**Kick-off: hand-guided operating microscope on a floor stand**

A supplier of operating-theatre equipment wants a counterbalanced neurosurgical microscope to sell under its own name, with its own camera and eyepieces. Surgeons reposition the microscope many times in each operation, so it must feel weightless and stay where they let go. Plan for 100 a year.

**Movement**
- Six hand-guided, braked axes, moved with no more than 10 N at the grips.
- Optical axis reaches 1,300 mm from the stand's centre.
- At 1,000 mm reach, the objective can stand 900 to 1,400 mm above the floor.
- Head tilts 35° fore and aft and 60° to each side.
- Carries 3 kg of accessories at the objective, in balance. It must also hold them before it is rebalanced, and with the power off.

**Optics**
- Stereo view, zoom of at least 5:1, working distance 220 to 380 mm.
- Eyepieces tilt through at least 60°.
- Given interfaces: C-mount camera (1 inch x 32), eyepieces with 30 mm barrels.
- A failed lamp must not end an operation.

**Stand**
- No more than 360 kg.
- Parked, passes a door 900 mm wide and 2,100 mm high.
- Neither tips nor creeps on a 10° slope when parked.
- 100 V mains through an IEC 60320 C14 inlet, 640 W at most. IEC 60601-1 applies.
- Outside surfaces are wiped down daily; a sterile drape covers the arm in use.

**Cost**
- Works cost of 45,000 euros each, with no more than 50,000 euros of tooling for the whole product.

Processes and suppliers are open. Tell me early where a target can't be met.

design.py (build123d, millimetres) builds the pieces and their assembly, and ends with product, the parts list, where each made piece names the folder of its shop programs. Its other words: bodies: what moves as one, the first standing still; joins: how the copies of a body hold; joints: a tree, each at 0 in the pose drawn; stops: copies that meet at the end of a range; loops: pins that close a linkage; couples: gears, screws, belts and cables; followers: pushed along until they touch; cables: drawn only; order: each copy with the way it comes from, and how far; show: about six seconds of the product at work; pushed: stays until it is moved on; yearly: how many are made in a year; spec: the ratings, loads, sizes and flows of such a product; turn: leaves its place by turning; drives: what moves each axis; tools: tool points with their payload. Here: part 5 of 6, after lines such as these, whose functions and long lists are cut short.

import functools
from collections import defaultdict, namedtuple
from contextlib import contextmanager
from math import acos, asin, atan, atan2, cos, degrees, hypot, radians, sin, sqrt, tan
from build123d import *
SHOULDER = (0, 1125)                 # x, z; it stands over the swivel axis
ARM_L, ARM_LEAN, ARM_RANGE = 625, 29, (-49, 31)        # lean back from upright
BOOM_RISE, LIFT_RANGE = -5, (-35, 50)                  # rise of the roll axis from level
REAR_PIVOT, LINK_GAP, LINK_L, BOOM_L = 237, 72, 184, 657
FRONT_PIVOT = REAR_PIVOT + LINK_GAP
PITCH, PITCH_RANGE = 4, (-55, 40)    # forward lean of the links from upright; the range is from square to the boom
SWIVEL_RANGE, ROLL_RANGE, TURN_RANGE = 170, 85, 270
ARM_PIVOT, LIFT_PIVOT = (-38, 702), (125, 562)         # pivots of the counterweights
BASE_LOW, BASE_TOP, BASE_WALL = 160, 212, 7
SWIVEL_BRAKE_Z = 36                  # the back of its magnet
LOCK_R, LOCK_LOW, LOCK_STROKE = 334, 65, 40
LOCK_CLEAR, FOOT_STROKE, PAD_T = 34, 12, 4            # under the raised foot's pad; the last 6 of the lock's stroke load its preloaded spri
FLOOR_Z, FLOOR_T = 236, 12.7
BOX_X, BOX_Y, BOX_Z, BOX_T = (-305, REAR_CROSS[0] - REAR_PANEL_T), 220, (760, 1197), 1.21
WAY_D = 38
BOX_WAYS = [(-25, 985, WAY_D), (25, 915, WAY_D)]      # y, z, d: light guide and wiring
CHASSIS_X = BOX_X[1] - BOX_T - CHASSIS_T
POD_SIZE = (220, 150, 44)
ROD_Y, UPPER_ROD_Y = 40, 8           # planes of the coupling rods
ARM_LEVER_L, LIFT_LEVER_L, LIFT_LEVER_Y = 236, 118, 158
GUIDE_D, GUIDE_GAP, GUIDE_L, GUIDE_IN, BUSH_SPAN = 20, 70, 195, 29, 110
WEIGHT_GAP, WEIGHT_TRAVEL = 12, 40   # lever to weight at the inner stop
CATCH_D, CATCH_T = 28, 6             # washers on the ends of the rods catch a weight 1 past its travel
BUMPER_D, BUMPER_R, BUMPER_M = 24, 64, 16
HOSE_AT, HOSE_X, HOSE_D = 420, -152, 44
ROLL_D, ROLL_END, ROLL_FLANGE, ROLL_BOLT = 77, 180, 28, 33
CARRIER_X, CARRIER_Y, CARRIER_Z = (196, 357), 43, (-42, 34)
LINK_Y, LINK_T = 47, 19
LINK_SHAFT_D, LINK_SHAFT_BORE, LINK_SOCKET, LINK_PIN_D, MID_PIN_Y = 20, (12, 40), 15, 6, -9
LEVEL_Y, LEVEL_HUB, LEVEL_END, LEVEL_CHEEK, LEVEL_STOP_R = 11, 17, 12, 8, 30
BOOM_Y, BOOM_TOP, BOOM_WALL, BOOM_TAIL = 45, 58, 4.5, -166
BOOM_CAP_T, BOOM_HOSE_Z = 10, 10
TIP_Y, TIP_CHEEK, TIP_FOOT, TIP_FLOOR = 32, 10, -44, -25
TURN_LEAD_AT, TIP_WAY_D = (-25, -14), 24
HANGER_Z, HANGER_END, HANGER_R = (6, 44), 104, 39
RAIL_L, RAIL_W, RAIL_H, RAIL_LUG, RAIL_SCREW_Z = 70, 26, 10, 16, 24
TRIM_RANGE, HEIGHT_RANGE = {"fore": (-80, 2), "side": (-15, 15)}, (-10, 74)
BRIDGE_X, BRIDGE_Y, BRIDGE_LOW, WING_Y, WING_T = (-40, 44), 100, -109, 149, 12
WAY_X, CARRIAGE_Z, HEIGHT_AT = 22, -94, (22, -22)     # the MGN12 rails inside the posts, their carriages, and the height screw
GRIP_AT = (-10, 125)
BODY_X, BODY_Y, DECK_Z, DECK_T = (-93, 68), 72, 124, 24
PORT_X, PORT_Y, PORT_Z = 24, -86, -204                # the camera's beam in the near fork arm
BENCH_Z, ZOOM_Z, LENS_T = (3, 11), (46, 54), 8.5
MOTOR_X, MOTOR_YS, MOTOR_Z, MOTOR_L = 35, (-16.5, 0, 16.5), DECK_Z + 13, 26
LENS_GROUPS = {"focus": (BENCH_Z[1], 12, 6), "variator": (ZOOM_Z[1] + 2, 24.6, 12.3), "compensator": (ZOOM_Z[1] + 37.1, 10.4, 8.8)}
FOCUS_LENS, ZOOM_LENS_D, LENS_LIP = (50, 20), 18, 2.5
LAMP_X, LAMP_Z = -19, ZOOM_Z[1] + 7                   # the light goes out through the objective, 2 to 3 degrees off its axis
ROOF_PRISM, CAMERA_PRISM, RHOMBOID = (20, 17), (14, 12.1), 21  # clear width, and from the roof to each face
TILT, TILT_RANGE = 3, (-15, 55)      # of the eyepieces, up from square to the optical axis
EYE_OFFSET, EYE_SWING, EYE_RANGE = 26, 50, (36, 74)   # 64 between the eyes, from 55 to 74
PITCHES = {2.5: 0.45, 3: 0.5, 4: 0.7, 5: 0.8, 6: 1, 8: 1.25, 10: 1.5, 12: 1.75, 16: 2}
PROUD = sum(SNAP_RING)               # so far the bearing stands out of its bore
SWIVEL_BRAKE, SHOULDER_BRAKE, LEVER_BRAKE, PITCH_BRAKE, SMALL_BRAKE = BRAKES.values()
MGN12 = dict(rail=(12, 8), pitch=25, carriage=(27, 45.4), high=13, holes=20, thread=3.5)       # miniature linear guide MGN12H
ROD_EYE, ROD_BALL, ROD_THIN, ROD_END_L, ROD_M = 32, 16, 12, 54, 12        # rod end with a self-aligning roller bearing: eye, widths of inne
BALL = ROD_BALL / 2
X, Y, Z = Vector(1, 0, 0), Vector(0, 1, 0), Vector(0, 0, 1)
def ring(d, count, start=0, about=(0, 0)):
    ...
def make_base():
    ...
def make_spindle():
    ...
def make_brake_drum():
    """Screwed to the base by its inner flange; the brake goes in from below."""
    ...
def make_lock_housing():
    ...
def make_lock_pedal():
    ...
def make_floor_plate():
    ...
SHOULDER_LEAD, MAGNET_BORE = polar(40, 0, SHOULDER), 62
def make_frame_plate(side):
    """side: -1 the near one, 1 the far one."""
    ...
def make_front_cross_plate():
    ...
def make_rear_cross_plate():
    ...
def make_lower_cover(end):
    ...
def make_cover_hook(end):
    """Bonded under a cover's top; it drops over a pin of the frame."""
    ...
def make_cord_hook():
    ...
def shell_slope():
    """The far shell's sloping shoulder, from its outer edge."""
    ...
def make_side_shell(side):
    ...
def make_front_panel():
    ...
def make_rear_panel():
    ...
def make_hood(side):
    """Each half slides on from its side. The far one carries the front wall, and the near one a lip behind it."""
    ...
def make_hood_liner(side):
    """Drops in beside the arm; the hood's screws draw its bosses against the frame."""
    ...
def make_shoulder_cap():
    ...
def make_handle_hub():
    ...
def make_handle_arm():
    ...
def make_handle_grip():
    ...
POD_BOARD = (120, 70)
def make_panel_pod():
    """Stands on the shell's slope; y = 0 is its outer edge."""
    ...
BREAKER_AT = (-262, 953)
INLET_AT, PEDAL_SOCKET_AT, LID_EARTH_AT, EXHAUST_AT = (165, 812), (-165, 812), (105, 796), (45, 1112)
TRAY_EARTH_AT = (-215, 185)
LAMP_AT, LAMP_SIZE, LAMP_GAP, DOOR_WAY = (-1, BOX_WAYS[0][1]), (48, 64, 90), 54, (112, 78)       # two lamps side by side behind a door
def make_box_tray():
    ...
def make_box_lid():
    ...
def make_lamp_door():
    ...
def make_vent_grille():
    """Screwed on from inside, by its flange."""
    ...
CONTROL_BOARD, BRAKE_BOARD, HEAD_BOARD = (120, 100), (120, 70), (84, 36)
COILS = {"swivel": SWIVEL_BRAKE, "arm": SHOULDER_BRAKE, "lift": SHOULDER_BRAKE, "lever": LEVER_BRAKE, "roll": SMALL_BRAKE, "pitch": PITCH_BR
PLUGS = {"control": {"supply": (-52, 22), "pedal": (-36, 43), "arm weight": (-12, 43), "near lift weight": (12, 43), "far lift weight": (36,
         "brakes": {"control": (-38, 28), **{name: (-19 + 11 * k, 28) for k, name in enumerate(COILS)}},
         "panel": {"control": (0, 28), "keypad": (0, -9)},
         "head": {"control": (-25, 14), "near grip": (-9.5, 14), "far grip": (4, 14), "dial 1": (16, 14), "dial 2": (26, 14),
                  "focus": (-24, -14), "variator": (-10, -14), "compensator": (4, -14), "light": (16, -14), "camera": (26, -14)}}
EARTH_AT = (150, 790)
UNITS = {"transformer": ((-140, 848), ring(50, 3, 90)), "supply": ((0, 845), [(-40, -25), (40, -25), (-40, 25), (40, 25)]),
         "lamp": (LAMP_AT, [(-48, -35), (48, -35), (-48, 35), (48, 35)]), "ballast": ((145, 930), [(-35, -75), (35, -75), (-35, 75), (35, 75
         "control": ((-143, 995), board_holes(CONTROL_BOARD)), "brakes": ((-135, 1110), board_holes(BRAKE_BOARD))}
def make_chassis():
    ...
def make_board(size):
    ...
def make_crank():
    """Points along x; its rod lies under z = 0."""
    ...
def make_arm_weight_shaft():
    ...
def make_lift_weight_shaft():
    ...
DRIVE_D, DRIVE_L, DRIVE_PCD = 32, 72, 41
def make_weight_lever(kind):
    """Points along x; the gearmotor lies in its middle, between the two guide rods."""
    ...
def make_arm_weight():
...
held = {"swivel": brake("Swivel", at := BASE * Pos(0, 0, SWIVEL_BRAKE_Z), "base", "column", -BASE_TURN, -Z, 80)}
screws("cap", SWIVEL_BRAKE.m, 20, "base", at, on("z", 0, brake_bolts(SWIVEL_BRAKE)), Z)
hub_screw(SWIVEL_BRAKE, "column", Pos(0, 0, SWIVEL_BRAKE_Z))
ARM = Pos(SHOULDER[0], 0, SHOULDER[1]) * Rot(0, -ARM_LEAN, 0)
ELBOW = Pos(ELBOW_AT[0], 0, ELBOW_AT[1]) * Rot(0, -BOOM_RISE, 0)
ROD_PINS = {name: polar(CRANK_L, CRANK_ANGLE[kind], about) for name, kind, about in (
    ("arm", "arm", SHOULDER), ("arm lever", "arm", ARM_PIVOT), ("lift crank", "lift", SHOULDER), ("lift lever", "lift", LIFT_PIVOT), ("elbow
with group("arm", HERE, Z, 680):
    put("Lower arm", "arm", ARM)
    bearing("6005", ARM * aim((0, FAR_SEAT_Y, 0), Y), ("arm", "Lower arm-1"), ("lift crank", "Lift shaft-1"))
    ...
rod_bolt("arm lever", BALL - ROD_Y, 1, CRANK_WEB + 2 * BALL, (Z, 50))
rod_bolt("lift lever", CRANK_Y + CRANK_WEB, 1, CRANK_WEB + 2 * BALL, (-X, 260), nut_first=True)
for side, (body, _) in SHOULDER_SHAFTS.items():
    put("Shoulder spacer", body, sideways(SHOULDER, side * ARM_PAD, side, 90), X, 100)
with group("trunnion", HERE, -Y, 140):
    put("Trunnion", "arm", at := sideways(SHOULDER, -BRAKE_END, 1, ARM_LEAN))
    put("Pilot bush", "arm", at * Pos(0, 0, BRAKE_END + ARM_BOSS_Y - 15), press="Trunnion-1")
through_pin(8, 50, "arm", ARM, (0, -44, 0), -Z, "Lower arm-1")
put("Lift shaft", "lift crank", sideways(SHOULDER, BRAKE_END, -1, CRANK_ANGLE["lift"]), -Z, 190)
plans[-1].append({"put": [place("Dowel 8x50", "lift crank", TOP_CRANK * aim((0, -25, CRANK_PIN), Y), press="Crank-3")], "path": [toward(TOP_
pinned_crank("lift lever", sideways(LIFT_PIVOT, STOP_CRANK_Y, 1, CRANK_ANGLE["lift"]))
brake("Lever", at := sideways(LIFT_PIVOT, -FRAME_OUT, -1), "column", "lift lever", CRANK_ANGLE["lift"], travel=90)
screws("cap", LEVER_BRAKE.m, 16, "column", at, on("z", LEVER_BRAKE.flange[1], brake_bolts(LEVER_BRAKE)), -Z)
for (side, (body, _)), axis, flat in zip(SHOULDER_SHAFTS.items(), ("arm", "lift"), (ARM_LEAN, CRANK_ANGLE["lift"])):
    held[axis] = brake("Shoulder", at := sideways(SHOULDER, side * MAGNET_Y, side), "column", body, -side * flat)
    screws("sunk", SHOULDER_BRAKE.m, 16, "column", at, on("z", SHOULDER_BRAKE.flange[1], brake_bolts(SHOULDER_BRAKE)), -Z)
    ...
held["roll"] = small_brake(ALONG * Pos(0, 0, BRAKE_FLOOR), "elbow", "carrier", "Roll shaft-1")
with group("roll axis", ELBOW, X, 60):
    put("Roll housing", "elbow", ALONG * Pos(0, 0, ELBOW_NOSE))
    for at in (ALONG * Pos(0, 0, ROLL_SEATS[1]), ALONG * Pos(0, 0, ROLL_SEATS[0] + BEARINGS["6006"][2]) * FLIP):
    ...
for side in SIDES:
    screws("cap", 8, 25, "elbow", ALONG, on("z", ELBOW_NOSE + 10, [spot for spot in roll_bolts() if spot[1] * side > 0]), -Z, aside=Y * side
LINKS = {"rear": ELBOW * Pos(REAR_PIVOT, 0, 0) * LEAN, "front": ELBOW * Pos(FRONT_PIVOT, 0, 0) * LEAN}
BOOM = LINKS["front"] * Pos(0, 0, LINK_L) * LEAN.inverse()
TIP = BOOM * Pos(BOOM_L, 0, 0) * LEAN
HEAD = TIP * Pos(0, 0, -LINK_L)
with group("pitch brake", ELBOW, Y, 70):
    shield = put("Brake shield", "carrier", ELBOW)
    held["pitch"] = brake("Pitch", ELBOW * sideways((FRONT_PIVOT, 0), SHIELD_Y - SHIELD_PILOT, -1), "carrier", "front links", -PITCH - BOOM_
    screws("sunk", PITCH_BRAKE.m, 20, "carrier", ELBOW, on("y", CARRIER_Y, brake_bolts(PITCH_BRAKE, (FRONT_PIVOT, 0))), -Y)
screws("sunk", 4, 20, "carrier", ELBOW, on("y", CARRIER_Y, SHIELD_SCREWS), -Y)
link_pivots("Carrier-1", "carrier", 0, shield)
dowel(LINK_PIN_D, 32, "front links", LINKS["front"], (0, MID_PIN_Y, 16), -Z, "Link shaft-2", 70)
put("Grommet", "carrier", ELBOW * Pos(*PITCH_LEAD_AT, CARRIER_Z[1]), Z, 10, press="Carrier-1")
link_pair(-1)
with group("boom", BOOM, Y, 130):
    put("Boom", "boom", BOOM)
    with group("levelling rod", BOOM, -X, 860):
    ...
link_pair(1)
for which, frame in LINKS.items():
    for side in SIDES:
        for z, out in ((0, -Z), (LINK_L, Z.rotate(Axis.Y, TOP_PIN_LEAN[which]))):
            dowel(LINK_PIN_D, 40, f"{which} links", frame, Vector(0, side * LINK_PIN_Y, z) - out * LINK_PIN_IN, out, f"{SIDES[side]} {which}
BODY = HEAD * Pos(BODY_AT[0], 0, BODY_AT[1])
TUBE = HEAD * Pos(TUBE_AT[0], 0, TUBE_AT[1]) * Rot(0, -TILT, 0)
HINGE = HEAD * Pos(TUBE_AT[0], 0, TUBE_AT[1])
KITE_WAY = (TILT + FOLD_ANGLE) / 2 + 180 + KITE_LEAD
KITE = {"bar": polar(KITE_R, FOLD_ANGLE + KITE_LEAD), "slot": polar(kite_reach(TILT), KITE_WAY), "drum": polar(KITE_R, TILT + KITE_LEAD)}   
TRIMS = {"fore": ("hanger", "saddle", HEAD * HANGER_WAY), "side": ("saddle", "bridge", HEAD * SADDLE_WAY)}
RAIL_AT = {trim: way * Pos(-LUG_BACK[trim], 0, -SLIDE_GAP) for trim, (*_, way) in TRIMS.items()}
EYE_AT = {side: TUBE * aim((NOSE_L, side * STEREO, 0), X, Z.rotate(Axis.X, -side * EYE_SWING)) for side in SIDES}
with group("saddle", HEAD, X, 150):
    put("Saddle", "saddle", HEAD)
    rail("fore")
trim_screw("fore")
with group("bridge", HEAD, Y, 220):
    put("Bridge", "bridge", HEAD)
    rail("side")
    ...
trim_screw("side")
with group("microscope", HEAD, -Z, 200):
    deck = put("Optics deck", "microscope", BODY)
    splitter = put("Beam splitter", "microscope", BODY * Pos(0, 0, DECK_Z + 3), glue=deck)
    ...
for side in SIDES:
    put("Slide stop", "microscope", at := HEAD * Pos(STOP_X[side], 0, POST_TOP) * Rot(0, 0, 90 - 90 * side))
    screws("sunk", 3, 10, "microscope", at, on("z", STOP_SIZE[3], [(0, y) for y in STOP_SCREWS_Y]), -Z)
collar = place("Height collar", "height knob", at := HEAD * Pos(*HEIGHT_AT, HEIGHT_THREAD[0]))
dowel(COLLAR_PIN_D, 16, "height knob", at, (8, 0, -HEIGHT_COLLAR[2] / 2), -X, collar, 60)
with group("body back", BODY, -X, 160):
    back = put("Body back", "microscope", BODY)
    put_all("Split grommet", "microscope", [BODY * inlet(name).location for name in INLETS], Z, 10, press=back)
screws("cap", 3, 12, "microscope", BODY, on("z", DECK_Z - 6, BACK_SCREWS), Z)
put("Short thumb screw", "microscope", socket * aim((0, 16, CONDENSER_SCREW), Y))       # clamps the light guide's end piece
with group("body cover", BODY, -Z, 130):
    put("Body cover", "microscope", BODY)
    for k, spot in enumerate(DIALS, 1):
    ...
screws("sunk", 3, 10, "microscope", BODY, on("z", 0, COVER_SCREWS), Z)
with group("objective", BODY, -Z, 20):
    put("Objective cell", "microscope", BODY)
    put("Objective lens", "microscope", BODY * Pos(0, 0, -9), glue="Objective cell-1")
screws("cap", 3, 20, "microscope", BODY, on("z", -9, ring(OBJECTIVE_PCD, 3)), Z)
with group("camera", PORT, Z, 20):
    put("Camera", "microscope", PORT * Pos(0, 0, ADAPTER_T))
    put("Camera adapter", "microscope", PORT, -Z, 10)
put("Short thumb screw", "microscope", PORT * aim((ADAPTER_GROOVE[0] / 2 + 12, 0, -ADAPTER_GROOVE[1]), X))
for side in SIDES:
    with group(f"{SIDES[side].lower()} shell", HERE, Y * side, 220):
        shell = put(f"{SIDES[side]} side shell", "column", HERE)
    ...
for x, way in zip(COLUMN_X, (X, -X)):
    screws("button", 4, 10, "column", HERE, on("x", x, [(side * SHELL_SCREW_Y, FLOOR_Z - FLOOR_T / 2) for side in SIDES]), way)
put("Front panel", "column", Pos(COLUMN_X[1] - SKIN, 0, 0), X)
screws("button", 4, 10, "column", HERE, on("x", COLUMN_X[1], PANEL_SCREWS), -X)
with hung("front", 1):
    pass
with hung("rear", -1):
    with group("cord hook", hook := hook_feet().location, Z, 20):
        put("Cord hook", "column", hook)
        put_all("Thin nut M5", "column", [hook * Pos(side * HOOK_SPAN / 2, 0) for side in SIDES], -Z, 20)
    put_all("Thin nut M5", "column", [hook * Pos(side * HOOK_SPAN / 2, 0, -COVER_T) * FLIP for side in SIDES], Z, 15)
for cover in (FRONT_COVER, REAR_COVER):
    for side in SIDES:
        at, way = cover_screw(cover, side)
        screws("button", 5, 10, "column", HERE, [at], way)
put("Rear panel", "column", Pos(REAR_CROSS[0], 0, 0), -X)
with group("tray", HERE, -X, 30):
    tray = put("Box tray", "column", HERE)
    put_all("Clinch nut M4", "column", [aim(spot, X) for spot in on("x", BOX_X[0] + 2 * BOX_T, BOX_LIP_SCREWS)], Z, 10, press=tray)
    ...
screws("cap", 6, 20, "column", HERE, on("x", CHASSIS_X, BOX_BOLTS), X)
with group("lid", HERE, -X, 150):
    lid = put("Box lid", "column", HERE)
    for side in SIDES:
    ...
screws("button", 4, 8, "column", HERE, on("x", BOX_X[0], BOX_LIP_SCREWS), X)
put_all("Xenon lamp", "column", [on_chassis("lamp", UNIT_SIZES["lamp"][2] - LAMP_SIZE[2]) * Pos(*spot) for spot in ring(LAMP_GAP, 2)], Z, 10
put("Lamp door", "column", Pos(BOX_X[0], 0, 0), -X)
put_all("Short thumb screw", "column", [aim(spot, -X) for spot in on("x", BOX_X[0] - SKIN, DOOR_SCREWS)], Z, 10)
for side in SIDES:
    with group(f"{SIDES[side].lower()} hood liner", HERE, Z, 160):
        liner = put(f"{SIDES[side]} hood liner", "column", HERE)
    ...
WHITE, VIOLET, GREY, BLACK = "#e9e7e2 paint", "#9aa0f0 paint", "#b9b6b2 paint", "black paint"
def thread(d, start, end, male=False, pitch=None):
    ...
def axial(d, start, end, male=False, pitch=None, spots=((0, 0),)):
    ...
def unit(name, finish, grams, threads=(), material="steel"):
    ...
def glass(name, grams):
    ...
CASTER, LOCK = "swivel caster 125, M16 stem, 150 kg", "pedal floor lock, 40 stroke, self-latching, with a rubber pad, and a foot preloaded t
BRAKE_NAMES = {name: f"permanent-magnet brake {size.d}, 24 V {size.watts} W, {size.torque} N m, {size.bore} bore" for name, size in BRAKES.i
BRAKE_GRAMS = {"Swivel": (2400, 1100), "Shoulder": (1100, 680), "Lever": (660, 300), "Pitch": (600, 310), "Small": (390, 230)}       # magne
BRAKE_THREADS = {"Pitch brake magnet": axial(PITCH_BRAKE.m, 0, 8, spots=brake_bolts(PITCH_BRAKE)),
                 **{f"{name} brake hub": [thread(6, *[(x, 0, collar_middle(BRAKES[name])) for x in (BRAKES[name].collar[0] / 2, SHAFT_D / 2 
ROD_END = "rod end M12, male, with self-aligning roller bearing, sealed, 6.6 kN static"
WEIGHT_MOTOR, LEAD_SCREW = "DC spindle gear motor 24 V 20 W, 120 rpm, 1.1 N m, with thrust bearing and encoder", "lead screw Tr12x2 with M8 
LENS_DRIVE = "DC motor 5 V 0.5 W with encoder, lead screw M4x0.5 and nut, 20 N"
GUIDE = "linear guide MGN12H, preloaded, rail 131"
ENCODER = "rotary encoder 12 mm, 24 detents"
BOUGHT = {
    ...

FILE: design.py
    "Guide rod": unit(f"hardened shaft {GUIDE_D} h6 x {GUIDE_L}, with set-screw groove, one end tapped M8", "steel", 470, axial(8, GUIDE_L, GUIDE_L - 20)),
    "Catch washer": unit(f"shaft end washer {CATCH_D} x {CATCH_T}, countersunk for M8", "steel", 23),
    "Lens post": unit("male-female standoff M5 x 70", "aluminium", 11, [*axial(5, 0, -8, True), *axial(5, DECK_Z - ZOOM_Z[1], DECK_Z - ZOOM_Z[1] - 12)], "aluminium"),
    "Bench spacer": unit("spacer 5.3 x 10 x 35", "aluminium", 5, material="aluminium"),
    "Lens guide": unit("hardened shaft 6 h6 x 131", "steel", 29), "Lens bush": unit("ball bushing LM6UU, 6 x 12 x 19, preloaded", "steel", 8),
    "Stop collar": unit("push-on collar 6 x 9 x 2", "steel", 0.55),
    "Standoff M3x6": unit("male-female standoff M3 x 6", "brass", 1, [*axial(3, 0, -6, True), *axial(3, 6, 1)], "brass"),
    "Arm bumper": unit("stop pin with polyurethane sleeve 24 x 36, M16, 10.9", "black plastic", 110, axial(BUMPER_M, 0, -15, True)),
    "Lift bumper": unit("stop pin with polyurethane sleeve 24 x 16, M16, 10.9", "black plastic", 60, axial(BUMPER_M, 0, -15, True)),
    "Rod end M12": unit(ROD_END, "steel", 65, axial(ROD_M, -0.6 * ROD_EYE, -ROD_END_L, True)), "Rod end ball 12": unit(ROD_END, "steel", 22),
    "Caster stem": unit(CASTER, "steel", 300, axial(16, 0, 25, True)), "Caster fork": unit(CASTER, BLACK, 450), "Caster wheel": unit(CASTER, "black plastic", 450, material="PA6"),
    "Floor lock": unit(LOCK, "steel", 600, axial(5, LOCK_TOP, LOCK_TOP - 12, spots=ring(46, 2, 90))), "Floor lock plunger": unit(LOCK, "#3c4046 paint", 450, axial(8, PEDAL_Z, PEDAL_Z - 16)),
    "Floor lock foot": unit(LOCK, "#3c4046 paint", 350), "Floor lock pad": unit(LOCK, "black rubber", 28, material="rubber"),

    **{f"{name} brake {part}": unit(BRAKE_NAMES[name], finish, grams, BRAKE_THREADS.get(f"{name} brake {part}", ()))
       for name, both in BRAKE_GRAMS.items() for part, finish, grams in zip(("magnet", "hub"), ("blackened steel", "steel"), both)},
    "Weight motor": unit(WEIGHT_MOTOR, BLACK, 330), "Weight motor output": unit(WEIGHT_MOTOR, "steel", 18, axial(8, 0, -21)),
    "Lead screw": unit(LEAD_SCREW, "steel", 80, axial(8, 0, -20, True)), "Lead screw nut": unit(LEAD_SCREW, "bronze", 130, material="bronze"),
    "Lens drive": unit(LENS_DRIVE, "steel", 26), "Lens drive screw": unit(LENS_DRIVE, "steel", 8), "Lens drive nut": unit(LENS_DRIVE, "brass", 2),
    **{UNIT_NAMES[name]: unit(text, finish, grams, axial(4, 0, 9, spots=[(x, -y) for x, y in UNITS[name][1]]) + more) for name, text, finish, grams, more in (
        ("transformer", "toroidal isolating transformer 100 V / 100 V 750 VA, with thermal fuse", "black plastic", 6500, []),
        ("supply", "medical power supply 100 V / 24 V 300 W", "aluminium", 750, []),
        ("ballast", "xenon ballast with igniter 100 V 300 W", "aluminium", 1300, []),
        ("lamp", "twin xenon lamp house 300 W, with changeover mirror, heat filter, iris, thermal cut-out and a door switch that cuts the ballast", BLACK, 1300,
         [thread(4, (x, -UNIT_SIZES["lamp"][1] / 2, FAN_AT + z), (x, 9 - UNIT_SIZES["lamp"][1] / 2, FAN_AT + z)) for x, z in FAN_SCREWS]))},
    "Xenon lamp": unit("plug-in xenon lamp cartridge 300 W, with heat sinks", "aluminium", 380, material="aluminium"),
    "Fan": unit("fan 60 x 25, 24 V 3 W", "black plastic", 65, material="PBT"),
    "Exhaust fan": unit("fan 120 x 25, 24 V 5 W", "black plastic", 160, material="PBT"),
    "Mains inlet": unit("flanged inlet IEC 60320 C14 with filter and two 10 A fuses", "black plastic", 70, material="PA6"),
    "Pedal socket": unit("panel socket M20, 12 pins, for the foot switch", "steel", 30, axial(20, 0, -12, True, 1)), "Socket nut": unit("panel nut M20x1", "steel", 6, axial(20, 0, 3, pitch=1)),
    "Breaker": unit("push-pull circuit breaker 250 V 8 A, two poles", "black plastic", 45, axial(12, -BOX_T, 7, True, 1), "PA6"), "Breaker nut": unit("panel nut M12x1", BLACK, 3, axial(12, 0, 3, pitch=1)),
    "Toothed washer M4": unit("toothed lock washer DIN 6797 A 4.3", "steel", 0.2),
    "Cable bush": unit(f"cable bush {WAY_D} x 21", "black rubber", 4, material="silicone"), "Grommet": unit("grommet for a hole of 10", "black rubber", 1, material="rubber"),
    "Split grommet": unit(f"split grommet for a hole of {INLET_D}", "black rubber", 2, material="rubber"), "Sealing grommet": unit("sealing grommet for a hole of 8 and a lead of 3", "black rubber", 0.5, material="silicone"),
    "Earth tag": unit("ring terminal M4", "brass", 0.4, material="brass"),
    "Keypad": unit("membrane keypad, 8 keys", "light grey plastic", 25, material="PET"),
    "Encoder": unit(ENCODER, "steel", 3, axial(7, 0, 6.5, True, 0.75)), "Encoder shaft": unit(ENCODER, "steel", 2), "Encoder nut": unit("panel nut M7x0.75", "steel", 1, axial(7, 0, 2, pitch=0.75)),
    "Grip button": unit("push button 12 mm, 24 V, two contacts, hold to run", "black plastic", 6, material="PA6"),
    "Ready light": unit("panel light 10 mm, 24 V, amber", "#d8c020 plastic", 4, material="PC"),
    "Blanking plug": unit("blanking plug 19", "#e9e7e2 plastic", 2, material="PA6"), "Cover plug": unit("cover plug 19, head 34 x 6", "#e9e7e2 plastic", 6, material="PA6"),
    "Thumb screw": unit("knurled thumb screw M5x20, with brass tip", BLACK, 12, axial(5, 0, -20, True)), "Short thumb screw": unit("knurled thumb screw M5x12", BLACK, 10, axial(5, 0, -12, True)),
    "Spring plunger": unit("spring plunger M4 x 9 with POM pin, 12 N", "steel", 0.7, axial(4, 1.5, 9.5, True)),
    "Tube bush": unit("plain bush {} x {} x {}, PTFE lined".format(*TUBE_BUSH), "bronze", 14), "Guide ring": unit("guide ring {} x {} x {}".format(*GUIDE_RING), "black plastic", 8, material="PTFE"),
    "Linear rail": unit(GUIDE, "steel", 85), "Linear carriage": unit(GUIDE, "steel", 54, [thread(3, (x - WAY_X, MGN12["high"], z), (x - WAY_X, MGN12["high"] - MGN12["thread"], z)) for x, z in CARRIAGE_SCREWS]),
    "Height nut": unit("flanged lead nut M8, knurled shank, 12 x 14", "bronze", 15, axial(8, -4, NUT_L - 4), "bronze"),
    "Camera": unit("digital still camera with C-mount, 8 V 0.7 A, with remote release", "black plastic", 650, axial(25.4, 0, 7, pitch=0.794), "PC"),
    "Eyepiece": unit("wide-field eyepiece 10x, field 20, 30 barrel", BLACK, 95, material="aluminium"),
    "Objective lens": glass("achromat 54, f -84, 12 at the edge", 55), "Focus lens": glass("achromat 50, f 100, 20 thick", 100), "Zoom lens": glass("achromat 18, f 52", 4), "Variator lens": glass("achromat f -12, in a ring 18", 3),
    "Condenser lens": glass("condenser lens 16, f 20", 3), "Light prism": glass("right-angle prism 14, fused silica", 4),
    "Imaging lens": glass("achromat 16, f 80", 3), "Field lens": glass("field lens 14 x 14, f 42", 2), "Camera lens": glass("achromat 16, f 47", 3),
    "Beam splitter": glass("beam splitter 20 x 20 x 42", 42), "Camera roof prism": glass("Amici roof prism 14", 6), "Folding prism": glass("right-angle prism 14", 4),
    "Roof prism": glass("Amici roof prism 20", 18), "Tube lens": glass("achromat 18, f 200", 4), "Rhomboid prism": glass(f"rhomboid prism {RHOMBOID}, offset {EYE_OFFSET}", 27),
    "Fixed mirror": glass("first-surface mirror 20 x 44 x 3", 7), "Tilting mirror": glass("first-surface mirror 34 x 44 x 3", 11),
}
THREADS = {**{f"{trim.title()} slide screw": axial(8, -6, -travel - 18, True) for trim, travel in TRIM_TRAVEL.items()}, "Height screw": axial(8, *HEIGHT_THREAD, True),
           "Slide rail": [thread(8, (RAIL_LUG / 2, 0, RAIL_SCREW_Z), (-RAIL_LUG / 2, 0, RAIL_SCREW_Z))]}


def hinge(name, on_body, moves, frame, axis, span=None, at=(0, 0, 0), **more):
    return {"name": name, "type": "hinge", "on": on_body, "moves": moves, "at": point(frame, *at), "axis": toward(frame, axis), **({"range": list(span)} if span else {}), **more}


def slide(name, on_body, moves, frame, axis, span, **more):
    return {**hinge(name, on_body, moves, frame, axis, span, **more), "type": "slide"}


def spot(xz, y=0):
    return Pos(xz[0], y, xz[1])


def less(span, posed):
    return [end - posed for end in span]


joints = [
    hinge("swivel", "base", "column", Pos(0, 0, BASE_TOP), Z, (-SWIVEL_RANGE, SWIVEL_RANGE), holds_by=held["swivel"]),
    # arm and lift are free of each other within the elbow's fold: the arm swings with the lift braked, and the boom goes fully down with the arm upright
    hinge("arm", "column", "arm", spot(SHOULDER), -Y, less(ARM_RANGE, ARM_LEAN), holds_by=held["arm"], after={"lift": 0}),
    hinge("lift", "column", "lift crank", spot(SHOULDER), -Y, less(LIFT_RANGE, BOOM_RISE), holds_by=held["lift"], after={"arm": -ARM_LEAN}),
    hinge("elbow", "arm", "elbow", ELBOW, -Y),      # follows arm and lift; its pin stops it at -3 and 88, which takes both of them to reach
    hinge("roll", "elbow", "carrier", ELBOW, X, (-ROLL_RANGE, ROLL_RANGE), (ROLL_END, 0, 0), holds_by=held["roll"]),
    hinge("pitch", "carrier", "front links", LINKS["front"], Y, less(PITCH_RANGE, PITCH + BOOM_RISE), holds_by=held["pitch"]),
    hinge("rear links", "carrier", "rear links", LINKS["rear"], Y),
    hinge("boom", "front links", "boom", BOOM, Y),
    hinge("tip", "boom", "tip", TIP, Y),
    hinge("turn", "tip", "hanger", HEAD, Z, (-TURN_RANGE, TURN_RANGE), (0, 0, SWIVEL_SEATS[0]), holds_by=held["turn"]),
    hinge("stop ring", "hanger", "stop ring", HEAD, Z, (-TURN_RANGE / 2, TURN_RANGE / 2), (0, 0, HANGER_Z[1])),
    hinge("level rod", "front links", "level rod", BOOM * spot(level_pin(), LEVEL_Y), Y),
    *[hinge(name, "column", name, spot(pivot), -Y) for name, (pivot, _) in PIVOTS.items()],
]
loops = [{"between": ["rear links", "boom"], "at": point(BOOM, -LINK_GAP, 0, 0), "axis": [0, 1, 0]},
         {"between": ["level rod", "tip"], "at": point(TIP_PIN, 0, LEVEL_Y, 0), "axis": [0, 1, 0]}]
for name, top, end, y in (("arm rod", "arm", "arm lever", -ROD_Y), ("lift rod", "lift crank", "lift lever", ROD_Y), ("upper rod", "lift crank", "elbow", UPPER_ROD_Y)):
    joints.append(hinge(name, top, name, spot(ROD_PINS[top], y), Y))
    loops.append({"between": [name, end], "at": point(spot(ROD_PINS[end], y), 0, 0, 0), "axis": [0, 1, 0]})

couples, drives = [], []


def screw_drive(name, motor, pair, fixed, frame, span, lead, newtons, speed):
    joints.extend([slide(name, fixed, name, frame, Z, span), hinge(f"{name} screw", fixed, f"{name} screw", frame, Z)])
    couples.append({"follows": f"{name} screw", "drive": name, "ratio": -360 / lead, "between": pair, "unit": True})
    drives.append({"joint": name, "by": motor, "rated": newtons, "peak": 2 * newtons, "speed": speed})


for k, (name, w) in enumerate(counterweights.items(), 1):
    screw_drive(f"{name} weight", [f"Weight motor-{k}", f"Weight motor output-{k}"], [f"Lead screw-{k}", f"Lead screw nut-{k}"], w["lever"], places["Weight motor"][k - 1], less((0, WEIGHT_TRAVEL), w["setting"]), 2, 900, 4)
for k, (name, (_, travel, posed)) in enumerate(LENS_GROUPS.items(), 1):
    screw_drive(name, [f"Lens drive-{k}", f"Lens drive screw-{k}"], [f"Lens drive screw-{k}", f"Lens drive nut-{k}"], "microscope", places["Lens drive nut"][k - 1], less((0, travel), posed), 0.5, 20, 6)
for k, (name, (fixed, moves, way)) in enumerate(TRIMS.items(), 1):
    turns, pair = [-360 * end / PITCHES[8] for end in TRIM_RANGE[name][::-1]], [f"Slide rail-{k}", f"{name.title()} slide screw-1"]
    joints += [slide(f"{name} trim", fixed, moves, RAIL_AT[name], X, TRIM_RANGE[name]), hinge(f"{name} knob", fixed, f"{name} knob", way, X, turns, (0, 0, RAIL_SCREW_Z))]
    couples.append({"follows": f"{name} trim", "drive": f"{name} knob", "ratio": -PITCHES[8] / 360, "between": pair})
joints += [slide("height trim", "bridge", "microscope", HEAD * Pos(WAY_X, 0, CARRIAGE_Z), Z, HEIGHT_RANGE),
           hinge("height knob", "bridge", "height knob", HEAD, Z, [-360 * end / PITCHES[8] for end in HEIGHT_RANGE[::-1]], (*HEIGHT_AT, BRIDGE_ROOF)),
           hinge("tube tilt", "microscope", "tube", TUBE, -Y, less(TILT_RANGE, TILT), holds_by=["Thumb screw-1", "Eyepiece carrier-1"])]
joints += [hinge("mirror", "microscope", "mirror", HINGE, -Y, at=(0, CHEEK_FACE, 0)), hinge("bar link", "microscope", "bar link", HINGE * spot(KITE["bar"], KITE_Y), Y),
           hinge("drum link", "tube", "drum link", HINGE * spot(KITE["drum"], DRUM_END), Y)]
loops += [{"between": ["drum link", "bar link"], "at": point(HINGE * spot(KITE["slot"], KITE_Y - KITE_T), 0, 0, 0), "axis": [0, 1, 0]},
          {"between": ["mirror", "bar link"], "type": "slot", "at": point(HINGE * spot(KITE["slot"], KITE_Y), 0, 3, 0), "axis": [0, 1, 0], "along": toward(HINGE, X.rotate(Axis.Y, -KITE_WAY))}]
couples.append({"follows": "height trim", "drive": "height knob", "ratio": -PITCHES[8] / 360, "between": ["Height nut-1", "Height screw-1"]})
joints += [hinge(eye := f"{SIDES[side].lower()} eye", "tube", eye, at, -Z * side, less(EYE_RANGE, EYE_SWING), holds_by=[f"Spring plunger-{k}", f"Prism housing-{k}"]) for k, (side, at) in enumerate(EYE_AT.items(), 1)]
joints += [hinge(f"dial {k}", "microscope", f"dial {k}", at, Z, holds_by=[f"Encoder-{k}", f"Encoder shaft-{k}"]) for k, at in enumerate(places["Encoder"], 1)]
for k, at in enumerate(LOCKS, 1):
    joints += [slide(f"lock {k}", "base", f"lock {k}", at * Pos(0, 0, LOCK_TOP), -Z, (0, LOCK_STROKE), holds_by=[f"Floor lock-{k}", f"Floor lock plunger-{k}"], after={f"foot {k}": LOCK_STROKE - LOCK_CLEAR}),
               slide(f"foot {k}", f"lock {k}", f"foot {k}", at * Pos(0, 0, LOCK_CLEAR), Z, (0, FOOT_STROKE), holds_by=[f"Floor lock plunger-{k}", f"Floor lock foot-{k}"], after={f"lock {k}": LOCK_CLEAR})]
for k, at in enumerate(CASTERS, 1):
    joints += [hinge(f"caster {k}", "base", f"caster {k}", at, Z, at=(0, 0, -14), holds_by="hand"), hinge(f"wheel {k}", f"caster {k}", f"wheel {k}", at * WHEEL_AT, Z)]

RANGES = {joint["name"]: joint.get("range") for joint in joints}
stops = [{"joint": name, "at": end, "between": pair} for name, pairs in {
    "swivel": [["Cap screw M8x8-2", "Cap screw M8x8-1"]] * 2,
    "arm": [["Crank-1", f"Arm bumper-{k}"] for k in (1, 2)],
    "lift": [["Crank-4", f"Lift bumper-{k}"] for k in (1, 2)],
    "roll": [[roll_pin, "Roll housing-1"]] * 2,
    "pitch": [["Level crank-1", pin] for pin in level_stop_pins],
    "turn": [["Stop ring-1", hanger_pin]] * 2,
    "height trim": [["Slide stop-1", "Bridge-1"], ["Optics deck-1", "Height knob-1"]],
    "tube tilt": [["Eyepiece carrier-1", tilt_pin]] * 2,
    "near eye": [["Prism housing-1", eye_pins[0]]] * 2,
    "far eye": [["Prism housing-2", eye_pins[1]]] * 2}.items() for end, pair in zip(RANGES[name], pairs)]

# Rails and loads
#   100 V 6.5 A   inlet (filter, two fuses) > breaker > isolating transformer > lamp ballast and 24 V supply; the inlet's earth goes to the lid's stud, and on to those of tray and chassis
#   24 V 12.5 A   supply > control board, where each branch has a fuse to suit its plugs: brakes and weight motors 10 A, lamp house and fans 1 A, head 0.25 A;
#                 the breaker cuts every drive, and all brakes close without current
#   5 V 1 A       regulator on the control board > panel board, and through a 1 A fuse to the head board
#   8 V 0.7 A     regulator on the control board > 1 A fuse > head board > camera; the head board also works its shutter
#   The head's three rails, fused at 2.25 A in all, return through three cores and three contacts of 1 A
#   A changeover relay on the control board feeds either the brakes or the weight motors, never both
#   7 brakes      7.2 A in all, through three contacts of 3 A each way: 1.7 A (swivel), 1.1 A (arm, lift), 1 A (lift weights' shaft, pitch), 0.7 A (roll, turn);
#                 a switch each on the brake board, a lead each
#   3 weight motors with encoders, 2 A peak: a bridge each on the control board, a lead each; they are run from the keypad until the head floats, and find their ends by the current limit
#   3 lens motors with encoders, 0.3 A peak: a bridge each on the head board, a lead each
#   4 grip buttons with two contacts each: one works the brake board's switches directly; the other is read by the head board, and only then does the control board feed the coils.
#                 It reads both lines and the coils' rail, and keeps the brakes shut if they disagree
#   2 dials, ready light: head board; 2 fans, foot switch, lamp house with iris and changeover: control board; keypad: panel board
# Light guide and harness run unbroken from the box to the microscope. They lie loose in the swivel shaft, so the head's turn twists them over more than a metre, in the boom and the loop
cables = []


def via(body, frame, *points):
    return [(body, Vector(point(frame, *p))) for p in points]


def cable(d, *runs, finish="black rubber"):
    """Through the points of its runs; at each it heads between the legs that meet there, nearer to the longer."""
    stations = [station for run in runs for station in run]
    heads = [(b[1] - a[1]) * (b[1] - a[1]).length ** 0.5 for a, b in zip(stations, stations[1:])]
    ways = [(a + b).normalized() for a, b in zip(heads[:1] + heads, heads + heads[-1:])]
    cables.append({"d": d, "finish": finish, "through": [[body, [round(v, 1) for v in at], [round(v, 3) for v in way]] for (body, at), way in zip(stations, ways)]})


def plug(board, name, rise=14):
    body, frame = ("microscope", places["Head board"][0]) if board == "head" else ("column", places[{"control": "Control board", "brakes": "Brake board", "panel": "Panel board"}[board]][0])
    return via(body, frame, (*PLUGS[board][name], 1.6), (*PLUGS[board][name], 1.6 + rise))


def column(*points):
    return via("column", HERE, *points)


def out_of_box(dy, dz):
    y, z = BOX_WAYS[1][0] + dy, BOX_WAYS[1][1] + dz
    return column((-215, y - 24, z), (-192, y, z), (-150, y, z))


def up_the_arm(dx, y):
    return via("arm", ARM, (-62 + dx, y, -64), (-44 + dx, y, -10), (-46 + dx, y, 90), (-52 + dx, y, 330))


HOSE = [*via("arm", ARM, (HOSE_X - 24, 0, HOSE_AT), (HOSE_X - 44, 0, HOSE_AT)), *via("arm", HERE, (-438, 3, 1356), (-482, 16, 1391), (-493, 42, 1478), (-475, 64, 1579)),
        *via("boom", HERE, (-433, 72, 1685), (-379, 58, 1765), (-315, 24, 1820)), *via("boom", BOOM, (BOOM_TAIL - 72, 2, BOOM_HOSE_Z - 2), (BOOM_TAIL - 52, 0, BOOM_HOSE_Z), (BOOM_TAIL - 34, 0, BOOM_HOSE_Z))]


def through_hose(y, dz):
    return [*via("arm", ARM, (-76, y - 12, HOSE_AT - 26 + dz), (-120, y, HOSE_AT + dz)), *[(body, at + Y * y + Z * dz * (k < 2 or k > 7)) for k, (body, at) in enumerate(HOSE)],
            *via("boom", BOOM, (BOOM_TAIL, y, BOOM_HOSE_Z + dz), (-100, y - 18, 26 + dz))]


def to_the_head(y):
    """Along the boom, under the tip's pivot, down the swivel shaft, and out at the back of the hanger."""
    return [*via("boom", BOOM, (0, y / 2 - 24, 30 + 1.5 * y), (400, y - 12, 22), (BOOM_L - 110, y - 3, 6)), *via("tip", TIP, (-50, y, 2), (-14.5, y, -12.5), (0, y, -48)),
            *via("hanger", HEAD, (1, y, 100), (2.5, y, 73), (-11.5, y, 35.5), (-47, y, 21))]


def into_the_body(name, dy=0):
    return [("microscope", Vector(point(BODY * Pos(0, dy, 0) * inlet(name).location, 0, 0, z))) for z in (14, -10)]


cable(HOSE_D, HOSE, finish="#8d99a3 plastic")
cable(7, column((CHASSIS_X - 25, *BOX_WAYS[0][:2]), (-146, *BOX_WAYS[0][:2]), (-100, -25, 1005)), up_the_arm(0, -25), through_hose(-5, 3), to_the_head(-3),                # light guide
      via("microscope", HEAD, (-96, 12, -2), (-122, 44, -62), (-132, 66, -140), (-134, 62, -204), (-120, 32, -256), (-84, 6, -277)),                                  # its loop is slack for the three trims
      via("microscope", BODY, (UPSTAND_X[0] + 6 - CONDENSER_L, 0, LAMP_Z), (UPSTAND_X[0] - 14, 0, LAMP_Z)), finish="#30343a rubber")
cable(5, plug("control", "head"), column((-222, -84, 930)), out_of_box(-6, 5), column((-116, 0, 960)), up_the_arm(0, -17), through_hose(4, 3), to_the_head(3.5),
      via("microscope", HEAD, (-82, 18, -4), (-100, 38, -62), (-100, 50, -150), (-88, 36, -214)), into_the_body("harness"), via("microscope", BODY, (-82, 18, 94)), plug("head", "control")[::-1])
for k, name in enumerate(COILS):
    start = [*plug("brakes", name, 20), *column((-222 - 4 * k, -76, 1050), (-222 - 4 * k, -72, 950), (-222 - 4 * k, -50, 926)), *out_of_box(-9.5 + 3.2 * k, -4)]
    rise, (x, z) = column((-110, 14 - 4 * k, 960)), SHOULDER_LEAD
    cable(3, start, *{
        "swivel": [column((-130, 70, 880), (-130, 82, 780), (-134, 82, 690), (-160, 82, 660), (-166, 92, 630), (-166, 94, 266), (-166, 86, 244), (-150, 72, FLOOR_Z + 3), (-20, 10, FLOOR_Z + 3), (0, 0, FLOOR_Z - 12), (0, 0, 120)),
                   via("base", BASE * Pos(0, 0, SWIVEL_BRAKE_Z), (0, 0, 12), (4, 0, 2), (15, 0, -1), (MAGNET_BORE / 2, 0, 6))],
        **{axis: [column((-128, side * 50, 935), (-110, side * 76, 1010), (10, side * 76, 1070), (x - 1, side * 74, z - 14), (x, side * 84, z), (x, side * MAGNET_Y, z))] for axis, side in (("arm", -1), ("lift", 1))},
        "lever": [column((-132, -54, 850), (-127, -80, 786), (-117, -80, 634), (-52, -80, 584), (14, -78, 568), (44, -86, 564), (58, -103, 562), (70, -116, 560), (LIFT_PIVOT[0] - LEVER_BRAKE.d / 2, -119, 560))],
        "roll": [rise, up_the_arm(8, -25), via("arm", ARM, (-30, -20, 500)), via("elbow", ELBOW, (BRAKE_FLOOR + 8, 0, -58), (BRAKE_FLOOR + 8, 0, -SMALL_BRAKE.d / 2))],
        "pitch": [rise, up_the_arm(8, -20), through_hose(-4, -5), via("boom", BOOM, (-68, -22, 22), (-42, -22, 0), (-26, -18, -26), (-4, MID_PIN_Y, -42), (0, MID_PIN_Y, -70)),
                  via("carrier", ELBOW, (FRONT_PIVOT - 30, 2, 84), (*PITCH_LEAD_AT, 48), (*PITCH_LEAD_AT, 24), (PITCH_LEAD_AT[0] + 2, PITCH_LEAD_AT[1] + 1, 10))],
        "turn": [rise, up_the_arm(8, -15), through_hose(4, -5), via("boom", BOOM, (0, -24, 20), (400, -18, 18), (BOOM_L - 80, -15, 10)), via("tip", TIP, (-36, -14, -8), (*TURN_LEAD_AT, -24), (*TURN_LEAD_AT, TIP_FOOT))]}[name])
for k, (name, w) in enumerate(counterweights.items()):
    side, long = (-1, -1, 1)[k], LIFT_LEVER_L if k else ARM_LEVER_L
    inward = [(-128, side * 60, 850), (-122, side * 80, 790), (-112, side * 80, 640), (-50, side * 80, 592), (14, side * 78, 580), (32, side * 94, 577), (33, side * 116, 577), (52, side * 126, 580)] if k else [(-112, 24, 860), (-90, 30, 770)]
    cable(4, plug("control", f"{name} weight", 18 + 5 * k), column((-214 - 5 * k, -80, 926)), out_of_box(1 + 4.5 * k, 4), column(*inward),
          via(w["lever"], w["at"], *([(48, -2 * side, -24), (36, 0, -16), (35, 0, -5), (long - DRIVE_L, 0, 0)] if k else [(-16, 32, 32), (22, 26, 32), (52, 4, 24), (80, 0, 2), (long - DRIVE_L, 0, 0)])))
cable(4, plug("control", "panel"), column((-236, -76, 960), (-230, -56, 930)), out_of_box(0, 10), column((-110, 44, 930), (-80, 92, 936), (-46, 114, 938)),
      via("column", shell_slope().location, (0, -112, -14), (0, -110, 4), (0, -100, 10)), plug("panel", "control", 8)[::-1])
cable(1, via("column", shell_slope().location, (0, -70, POD_SIZE[2] - 1), (0, -67, 35), (0, -36, 28), (0, -27, 18), (0, -40, 7)), plug("panel", "keypad", 8)[::-1])       # the keypad's flat tail
cable(5, plug("control", "brakes", 20), plug("brakes", "control", 20)[::-1])
cable(3, plug("control", "fan", 20), column((-234, -72, 1040), (-234, LAMP_AT[0] - 30, 1040)))
cable(3, plug("control", "fan", 30), column((-256, -80, 1040), (-284, -44, 1072), (-290, EXHAUST_AT[0] - 60, 1076)))
cable(4, plug("control", "lamp", 30), column((-246, -110, 1020), (-262, -82, 998), (-264, -61, 996)))
cable(5, plug("control", "pedal", 30), column((-262, -186, 935), (-280, -186, 890), (-270, -182, 840), (-274, -168, 816), (BOX_X[0] + 12, *PEDAL_SOCKET_AT)))
cable(5, column((-282, -30, 860), (-294, -44, 872), (-290, -120, 920), (-240, -192, 962)), plug("control", "supply", 24)[::-1])
cable(6, column((BOX_X[0] + 38, *INLET_AT), (-250, 154, 814), (-254, 126, 824), (-282, 96, 846), (-288, 70, 900), (-288, -90, 925), (-270, -164, 950), (BREAKER_AT[0], 35 - BOX_Y, BREAKER_AT[1])), finish="grey rubber")
cable(6, column((BREAKER_AT[0] + 6, 35 - BOX_Y, BREAKER_AT[1]), (-254, -160, 948), (-246, -140, 933), (-240, -140, 916)), finish="grey rubber")
cable(5, column((-260, -110, 830), (-284, -84, 826), (-294, -44, 826), (-282, -30, 830)), finish="grey rubber")
cable(5, column((-260, -116, 812), (-278, -80, 798), (-274, 60, 798), (-240, 116, 822), (-236, 120, 845)), finish="grey rubber")
cable(6, column((-230, 100, 985), (-230, 59, 985)), finish="red rubber")
LID_TAG, TRAY_TAG = (BOX_X[0] + BOX_T + 1, LID_EARTH_AT[0] + 4, LID_EARTH_AT[1]), (TRAY_EARTH_AT[0], TRAY_EARTH_AT[1] - 4, BOX_Z[0] + BOX_T + 1)

for run in ([(BOX_X[0] + 38, INLET_AT[0], INLET_AT[1] - 8), (-254, 156, 798), (-258, 134, 794), (-286, 122, 796), LID_TAG], [LID_TAG, (-288, 118, 790), (-250, 140, 784), (-222, 170, 776), TRAY_TAG],
            [TRAY_TAG, (-212, 174, 780), (-194, 156, 798), (CHASSIS_X - 1, EARTH_AT[0], EARTH_AT[1] + 4)]):
    cable(3, column(*run), finish="green rubber")
for k, name in enumerate(LENS_GROUPS):
    y, z = MOTOR_YS[k], MOTOR_Z - MOTOR_L + 3 + 3.5 * k
    cable(3, plug("head", name, 7), via("microscope", BODY, (-44 + 14 * k, 60, 100 + 3 * k), (14, 58, z - 8), (44, 48, z), (56, y + 12, z), (52, y + 3, z), (MOTOR_X + 8, y, z)))
for k, (x, z) in enumerate(DIALS, 1):
    cable(2, plug("head", f"dial {k}", 9), via("microscope", BODY, (-31 + 5 * k, 0, 102), (-31 + 5 * k, -34, 100), (-34 + 14 * k, -58, 90), (x, -60, 60), (x, -59, z + 4), (x, 10 - BODY_Y, z)))
for side in SIDES:
    name, (x, y) = SIDES[side].lower(), (GRIP_AT[0], side * GRIP_AT[1])
    cable(3, plug("head", f"{name} grip", 14), via("microscope", BODY, (-62, 36 if side > 0 else 8, 98), (-84, 36 if side > 0 else -30, 98)), into_the_body(f"{name} leads", 1.2)[::-1],
          via("microscope", HEAD, (-68, side * 48, -214)), via("bridge", HEAD, (-70, side * 84, -140), (-62, side * 134, -66), (-30, side * 136, -48), (x, y, -66), (x, y, -96), (x + 2, y, -104), (x + 8, y, -108)))
    cable(3, via("bridge", HEAD * Pos(x, y, BRIDGE_TOP - WING_T), (8, 0, GRIP_BUTTONS[0] - 2), *[(1, 0, z) for z in (GRIP_BUTTONS[0] - 7, GRIP_BUTTONS[1] + 7)], (8, 0, GRIP_BUTTONS[1] + 2)))
cable(2, plug("head", "light", 16), via("microscope", BODY, (-56, 46, 92), (-78, 4, 92), (-88, -32, 96)), into_the_body("near leads", -1.6)[::-1],
      via("microscope", HEAD, (-52, -52, -238), (-34, -65, -230), (LIGHT_AT[0] - 4, -66, LIGHT_AT[1]), (LIGHT_AT[0], 18 - BRIDGE_Y, LIGHT_AT[1])))
cable(4, via("microscope", HEAD, (PORT_X - 68, -108, -12), (-62, -110, -14), (-100, -110, -32), (-124, -110, -68), (-106, -96, -110), (-84, -50, -180), (-68, -20, -240)),
      into_the_body("camera", -1.5), via("microscope", BODY, (-76, 4, 84), (-30, 52, 90)), plug("head", "camera", 12)[::-1])                          # the camera's supply
cable(3, via("microscope", HEAD, (PORT_X + 44, -84, 10), (96, -78, 8), (116, -76, -10), (94, -68, -24), (56, -60, -24), (0, -60, -16), (-52, -62, -22), (-78, -56, -90), (-78, -34, -180), (-66, -14, -240)),
      into_the_body("camera", 2), via("microscope", BODY, (-78, 8, 87), (-32, 55, 93)), plug("head", "camera", 9)[::-1])                              # and its shutter lead

if __name__ == "__main__":
    assembly = Compound(children=[
        *[at * make_base() for at in places["Base"]],  # Base
        *[at * make_lock_housing() for at in places["Lock housing"]],  # Lock housing
        *[at * make_lock_pedal() for at in places["Lock pedal"]],  # Lock pedal
        *[at * make_frame_plate(-1) for at in places["Near frame plate"]],  # Near frame plate
        *[at * make_arm_weight_shaft() for at in places["Arm weight shaft"]],  # Arm weight shaft
        *[at * make_weight_lever("arm") for at in places["Arm weight lever"]],  # Arm weight lever
        *[at * make_auxiliary_weight("lever") for at in places["Arm auxiliary weight"]],  # Arm auxiliary weight
        *[at * make_arm_weight() for at in places["Arm weight"]],  # Arm weight
        *[at * make_arm_weight_cheek() for at in places["Arm weight cheek"]],  # Arm weight cheek
        *[at * make_auxiliary_weight("side") for at in places["Arm side weight"]],  # Arm side weight
        *[at * make_crank() for at in places["Crank"]],  # Crank
        *[at * make_lift_weight_shaft() for at in places["Lift weight shaft"]],  # Lift weight shaft
        *[at * make_frame_plate(1) for at in places["Far frame plate"]],  # Far frame plate
        *[at * make_front_cross_plate() for at in places["Front cross plate"]],  # Front cross plate
        *[at * make_rear_cross_plate() for at in places["Rear cross plate"]],  # Rear cross plate
        *[at * make_floor_plate() for at in places["Floor plate"]],  # Floor plate
        *[at * make_spindle() for at in places["Spindle"]],  # Spindle
        *[at * make_brake_drum() for at in places["Brake drum"]],  # Brake drum
        *[at * make_lower_arm() for at in places["Lower arm"]],  # Lower arm
        *[at * make_hose_cuff() for at in places["Hose cuff"]],  # Hose cuff
        *[at * make_elbow_block() for at in places["Elbow block"]],  # Elbow block
        *[at * make_rod("upper") for at in places["Upper rod"]],  # Upper rod
        *[at * make_pivot_cap(*ELBOW_CAP) for at in places["Elbow cap"]],  # Elbow cap
        *[at * make_rod("arm") for at in places["Arm rod"]],  # Arm rod
        *[at * make_rod("lift") for at in places["Lift rod"]],  # Lift rod
        *[at * make_shoulder_spacer() for at in places["Shoulder spacer"]],  # Shoulder spacer
        *[at * make_trunnion() for at in places["Trunnion"]],  # Trunnion
        *[at * make_lift_shaft() for at in places["Lift shaft"]],  # Lift shaft
        *[at * make_weight_lever("lift") for at in places["Lift weight lever"]],  # Lift weight lever
        *[at * make_lift_weight() for at in places["Lift weight"]],  # Lift weight
        *[at * make_auxiliary_weight("lift") for at in places["Lift side weight"]],  # Lift side weight
        *[at * make_roll_housing() for at in places["Roll housing"]],  # Roll housing
        *[at * make_carrier() for at in places["Carrier"]],  # Carrier
        *[at * make_roll_shaft() for at in places["Roll shaft"]],  # Roll shaft
        *[at * make_brake_shield() for at in places["Brake shield"]],  # Brake shield
        *[at * make_link_shaft() for at in places["Link shaft"]],  # Link shaft
        *[at * make_link("rear", -1) for at in places["Near rear link"]],  # Near rear link
        *[at * make_link("front", -1) for at in places["Near front link"]],  # Near front link
        *[at * make_boom() for at in places["Boom"]],  # Boom
        *[at * make_rod("level") for at in places["Level rod"]],  # Level rod
        *[at * make_level_crank() for at in places["Level crank"]],  # Level crank
        *[at * make_tip_link() for at in places["Tip link"]],  # Tip link
        *[at * make_swivel_housing() for at in places["Swivel housing"]],  # Swivel housing
        *[at * make_hanger() for at in places["Hanger"]],  # Hanger
        *[at * make_swivel_shaft() for at in places["Swivel shaft"]],  # Swivel shaft
        *[at * make_stop_ring() for at in places["Stop ring"]],  # Stop ring
        *[at * make_swivel_cover() for at in places["Swivel cover"]],  # Swivel cover
        *[at * make_pivot_cap(*TIP_CAP) for at in places["Tip cap"]],  # Tip cap
        *[at * make_tip_cover() for at in places["Tip cover"]],  # Tip cover
        *[at * make_boom_cap() for at in places["Boom cap"]],  # Boom cap
        *[at * make_link("rear", 1) for at in places["Far rear link"]],  # Far rear link
        *[at * make_link("front", 1) for at in places["Far front link"]],  # Far front link
        *[at * make_saddle() for at in places["Saddle"]],  # Saddle
        *[at * make_slide_rail() for at in places["Slide rail"]],  # Slide rail
        *[at * make_gib("fore") for at in places["Fore gib"]],  # Fore gib
        *[at * make_slide_screw("fore") for at in places["Fore slide screw"]],  # Fore slide screw
        *[at * make_slide_plate() for at in places["Slide plate"]],  # Slide plate
        *[at * make_slide_knob() for at in places["Slide knob"]],  # Slide knob
        *[at * make_bridge() for at in places["Bridge"]],  # Bridge
        *[at * make_grip() for at in places["Grip"]],  # Grip
        *[at * make_height_knob() for at in places["Height knob"]],  # Height knob
        *[at * make_height_screw() for at in places["Height screw"]],  # Height screw
        *[at * make_gib("side") for at in places["Side gib"]],  # Side gib
        *[at * make_slide_screw("side") for at in places["Side slide screw"]],  # Side slide screw
        *[at * make_optics_deck() for at in places["Optics deck"]],  # Optics deck
        *[at * make_binocular_body() for at in places["Binocular body"]],  # Binocular body
        *[at * make_eyepiece_carrier() for at in places["Eyepiece carrier"]],  # Eyepiece carrier
        *[at * make_tube_cheek(1) for at in places["Far tube cheek"]],  # Far tube cheek
        *[at * make_mirror_bar() for at in places["Mirror bar"]],  # Mirror bar
        *[at * make_mirror_carrier() for at in places["Mirror carrier"]],  # Mirror carrier
        *[at * make_mirror_link() for at in places["Mirror link"]],  # Mirror link
        *[at * make_tube_cheek(-1) for at in places["Near tube cheek"]],  # Near tube cheek
        *[at * make_prism_housing() for at in places["Prism housing"]],  # Prism housing
        *[at * make_eyepiece_socket() for at in places["Eyepiece socket"]],  # Eyepiece socket
        *[at * make_board(HEAD_BOARD) for at in places["Head board"]],  # Head board
        *[at * make_lens_carrier(True) for at in places["Zoom carrier"]],  # Zoom carrier
        *[at * make_lens_cell() for at in places["Lens cell"]],  # Lens cell
        *[at * make_zoom_plate() for at in places["Zoom plate"]],  # Zoom plate
        *[at * make_condenser_tube() for at in places["Condenser tube"]],  # Condenser tube
        *[at * make_lens_carrier(False) for at in places["Focus carrier"]],  # Focus carrier
        *[at * make_bench_plate() for at in places["Bench plate"]],  # Bench plate
        *[at * make_fork_arm(-1) for at in places["Near fork arm"]],  # Near fork arm
        *[at * make_fork_arm(1) for at in places["Far fork arm"]],  # Far fork arm
        *[at * make_slide_stop() for at in places["Slide stop"]],  # Slide stop
        *[at * make_height_collar() for at in places["Height collar"]],  # Height collar
        *[at * make_body_back() for at in places["Body back"]],  # Body back
        *[at * make_body_cover() for at in places["Body cover"]],  # Body cover
        *[at * make_dial() for at in places["Dial"]],  # Dial
        *[at * make_objective_cell() for at in places["Objective cell"]],  # Objective cell
        *[at * make_camera_adapter() for at in places["Camera adapter"]],  # Camera adapter
        *[at * make_side_shell(-1) for at in places["Near side shell"]],  # Near side shell
        *[at * make_side_shell(1) for at in places["Far side shell"]],  # Far side shell
        *[at * make_panel_pod() for at in places["Panel pod"]],  # Panel pod
        *[at * make_board(POD_BOARD) for at in places["Panel board"]],  # Panel board
        *[at * make_front_panel() for at in places["Front panel"]],  # Front panel
        *[at * make_lower_cover("front") for at in places["Front cover"]],  # Front cover
        *[at * make_cover_hook("front") for at in places["Front cover hook"]],  # Front cover hook
        *[at * make_lower_cover("rear") for at in places["Rear cover"]],  # Rear cover
        *[at * make_cover_hook("rear") for at in places["Rear cover hook"]],  # Rear cover hook
        *[at * make_cord_hook() for at in places["Cord hook"]],  # Cord hook
        *[at * make_rear_panel() for at in places["Rear panel"]],  # Rear panel
        *[at * make_box_tray() for at in places["Box tray"]],  # Box tray
        *[at * make_chassis() for at in places["Chassis"]],  # Chassis
        *[at * make_board(CONTROL_BOARD) for at in places["Control board"]],  # Control board
        *[at * make_board(BRAKE_BOARD) for at in places["Brake board"]],  # Brake board
        *[at * make_box_lid() for at in places["Box lid"]],  # Box lid
        *[at * make_vent_grille() for at in places["Vent grille"]],  # Vent grille
        *[at * make_lamp_door() for at in places["Lamp door"]],  # Lamp door
        *[at * make_hood_liner(-1) for at in places["Near hood liner"]],  # Near hood liner
        *[at * make_hood(-1) for at in places["Near hood"]],  # Near hood
        *[at * make_shoulder_cap() for at in places["Shoulder cap"]],  # Shoulder cap
        *[at * make_handle_hub() for at in places["Handle hub"]],  # Handle hub
        *[at * make_handle_arm() for at in places["Handle arm"]],  # Handle arm
        *[at * make_handle_grip() for at in places["Handle grip"]],  # Handle grip
        *[at * make_hood_liner(1) for at in places["Far hood liner"]],  # Far hood liner
        *[at * make_hood(1) for at in places["Far hood"]],  # Far hood
        *[at * make_bearing("32012", False) for at in places["Bearing 32012 outer"]],  # Bearing 32012 outer
        *[at * make_bearing("32012", True) for at in places["Bearing 32012 inner"]],  # Bearing 32012 inner
        *[at * make_floor_lock("case") for at in places["Floor lock"]],  # Floor lock
        *[at * make_floor_lock("plunger") for at in places["Floor lock plunger"]],  # Floor lock plunger
        *[at * make_floor_lock("foot") for at in places["Floor lock foot"]],  # Floor lock foot
        *[at * make_floor_lock("pad") for at in places["Floor lock pad"]],  # Floor lock pad
        *[at * make_caster("stem") for at in places["Caster stem"]],  # Caster stem
        *[at * make_caster("fork") for at in places["Caster fork"]],  # Caster fork
        *[at * make_caster("wheel") for at in places["Caster wheel"]],  # Caster wheel
        *[at * make_bearing("6205", False) for at in places["Bearing 6205 outer"]],  # Bearing 6205 outer
        *[at * make_bearing("6205", True) for at in places["Bearing 6205 inner"]],  # Bearing 6205 inner
        *[at * make_bumper(36) for at in places["Arm bumper"]],  # Arm bumper
        *[at * make_weight_drive("case") for at in places["Weight motor"]],  # Weight motor
        *[at * make_weight_drive("output") for at in places["Weight motor output"]],  # Weight motor output
        *[at * make_guide_rod() for at in places["Guide rod"]],  # Guide rod
        *[at * make_ring(GUIDE_D + 0.06, GUIDE_D + 3, 25) for at in places["Guide bush"]],  # Guide bush
        *[at * make_weight_drive("screw") for at in places["Lead screw"]],  # Lead screw
        *[at * make_weight_drive("nut") for at in places["Lead screw nut"]],  # Lead screw nut
        *[at * make_catch_washer() for at in places["Catch washer"]],  # Catch washer
        *[at * make_bumper(16) for at in places["Lift bumper"]],  # Lift bumper
        *[at * make_bush(WAY_D - 3, WAY_D, 21) for at in places["Cable bush"]],  # Cable bush
        *[at * make_locknut(60, 70, 80, 11) for at in places["Locknut KM12"]],  # Locknut KM12
        *[at * make_brake_magnet(SWIVEL_BRAKE) for at in places["Swivel brake magnet"]],  # Swivel brake magnet
        *[at * make_brake_hub(SWIVEL_BRAKE) for at in places["Swivel brake hub"]],  # Swivel brake hub
        *[at * make_bearing("6005", False) for at in places["Bearing 6005 outer"]],  # Bearing 6005 outer
        *[at * make_bearing("6005", True) for at in places["Bearing 6005 inner"]],  # Bearing 6005 inner
        *[at * make_bearing("6004", False) for at in places["Bearing 6004 outer"]],  # Bearing 6004 outer
        *[at * make_bearing("6004", True) for at in places["Bearing 6004 inner"]],  # Bearing 6004 inner
        *[at * make_rod_end(False) for at in places["Rod end M12"]],  # Rod end M12
        *[at * make_rod_end(True) for at in places["Rod end ball 12"]],  # Rod end ball 12
        *[at * make_nut(12, 18, 6) for at in places["Thin nut M12"]],  # Thin nut M12
        *[at * make_ring(12.1, 24, CLEVIS_IN - BALL) for at in places["Support washer 12"]],  # Support washer 12
        *[at * make_rod_bolt(45) for at in places["Rod bolt 45"]],  # Rod bolt 45
        *[at * make_nut(10, 16, 8.4) for at in places["Nut M10"]],  # Nut M10
        *[at * make_pin(8, 40, -40) for at in places["Stud M8x40"]],  # Stud M8x40
        *[at * make_blanking_plug(34, 6) for at in places["Cover plug"]],  # Cover plug
        *[at * make_rod_bolt(30) for at in places["Rod bolt 30"]],  # Rod bolt 30
        *[at * make_ring(14, 16, 15) for at in places["Pilot bush"]],  # Pilot bush
        *[at * make_brake_magnet(LEVER_BRAKE) for at in places["Lever brake magnet"]],  # Lever brake magnet
        *[at * make_brake_hub(LEVER_BRAKE) for at in places["Lever brake hub"]],  # Lever brake hub
        *[at * make_brake_magnet(SHOULDER_BRAKE) for at in places["Shoulder brake magnet"]],  # Shoulder brake magnet
        *[at * make_brake_hub(SHOULDER_BRAKE) for at in places["Shoulder brake hub"]],  # Shoulder brake hub
        *[at * make_brake_magnet(SMALL_BRAKE) for at in places["Small brake magnet"]],  # Small brake magnet
        *[at * make_brake_hub(SMALL_BRAKE) for at in places["Small brake hub"]],  # Small brake hub
        *[at * make_bearing("6006", False) for at in places["Bearing 6006 outer"]],  # Bearing 6006 outer
        *[at * make_bearing("6006", True) for at in places["Bearing 6006 inner"]],  # Bearing 6006 inner
        *[at * make_locknut(30, 37, 45, 7) for at in places["Locknut KM6"]],  # Locknut KM6
        *[at * make_brake_magnet(PITCH_BRAKE) for at in places["Pitch brake magnet"]],  # Pitch brake magnet
        *[at * make_brake_hub(PITCH_BRAKE) for at in places["Pitch brake hub"]],  # Pitch brake hub
        *[at * make_ring(20.05, 26, LINK_Y - CARRIER_Y - PROUD) for at in places["Support washer 20"]],  # Support washer 20
        *[at * make_bush(7.2, 10, 5) for at in places["Grommet"]],  # Grommet
        *[at * make_locknut(25, 31, 38, 7) for at in places["Locknut KM5"]],  # Locknut KM5
        *[at * make_ring(12.2, 16, TIP_Y - TIP_CHEEK + LEVEL_Y - BALL) for at in places["Level spacer"]],  # Level spacer
        *[at * make_blanking_plug(22, 1.2) for at in places["Blanking plug"]],  # Blanking plug
        *[at * make_linear_guide(True) for at in places["Linear carriage"]],  # Linear carriage
        *[at * make_ring(5, 6, 9, -9) for at in places["Insert M5"]],  # Insert M5
        *[at * make_panel_part(((11.9, 16), (15.6, 2), (11, 3)), -16) for at in places["Grip button"]],  # Grip button
        *[at * make_bush(3, 8, 6) for at in places["Sealing grommet"]],  # Sealing grommet
        *[at * make_glass("splitter") for at in places["Beam splitter"]],  # Beam splitter
        *[at * make_roof_prism(*ROOF_PRISM) for at in places["Roof prism"]],  # Roof prism
        *[at * make_lens(16, 6, 1) for at in places["Imaging lens"]],  # Imaging lens
        *[at * make_height_nut() for at in places["Height nut"]],  # Height nut
        *[at * make_lens(ZOOM_LENS_D, 6, 0.5) for at in places["Tube lens"]],  # Tube lens
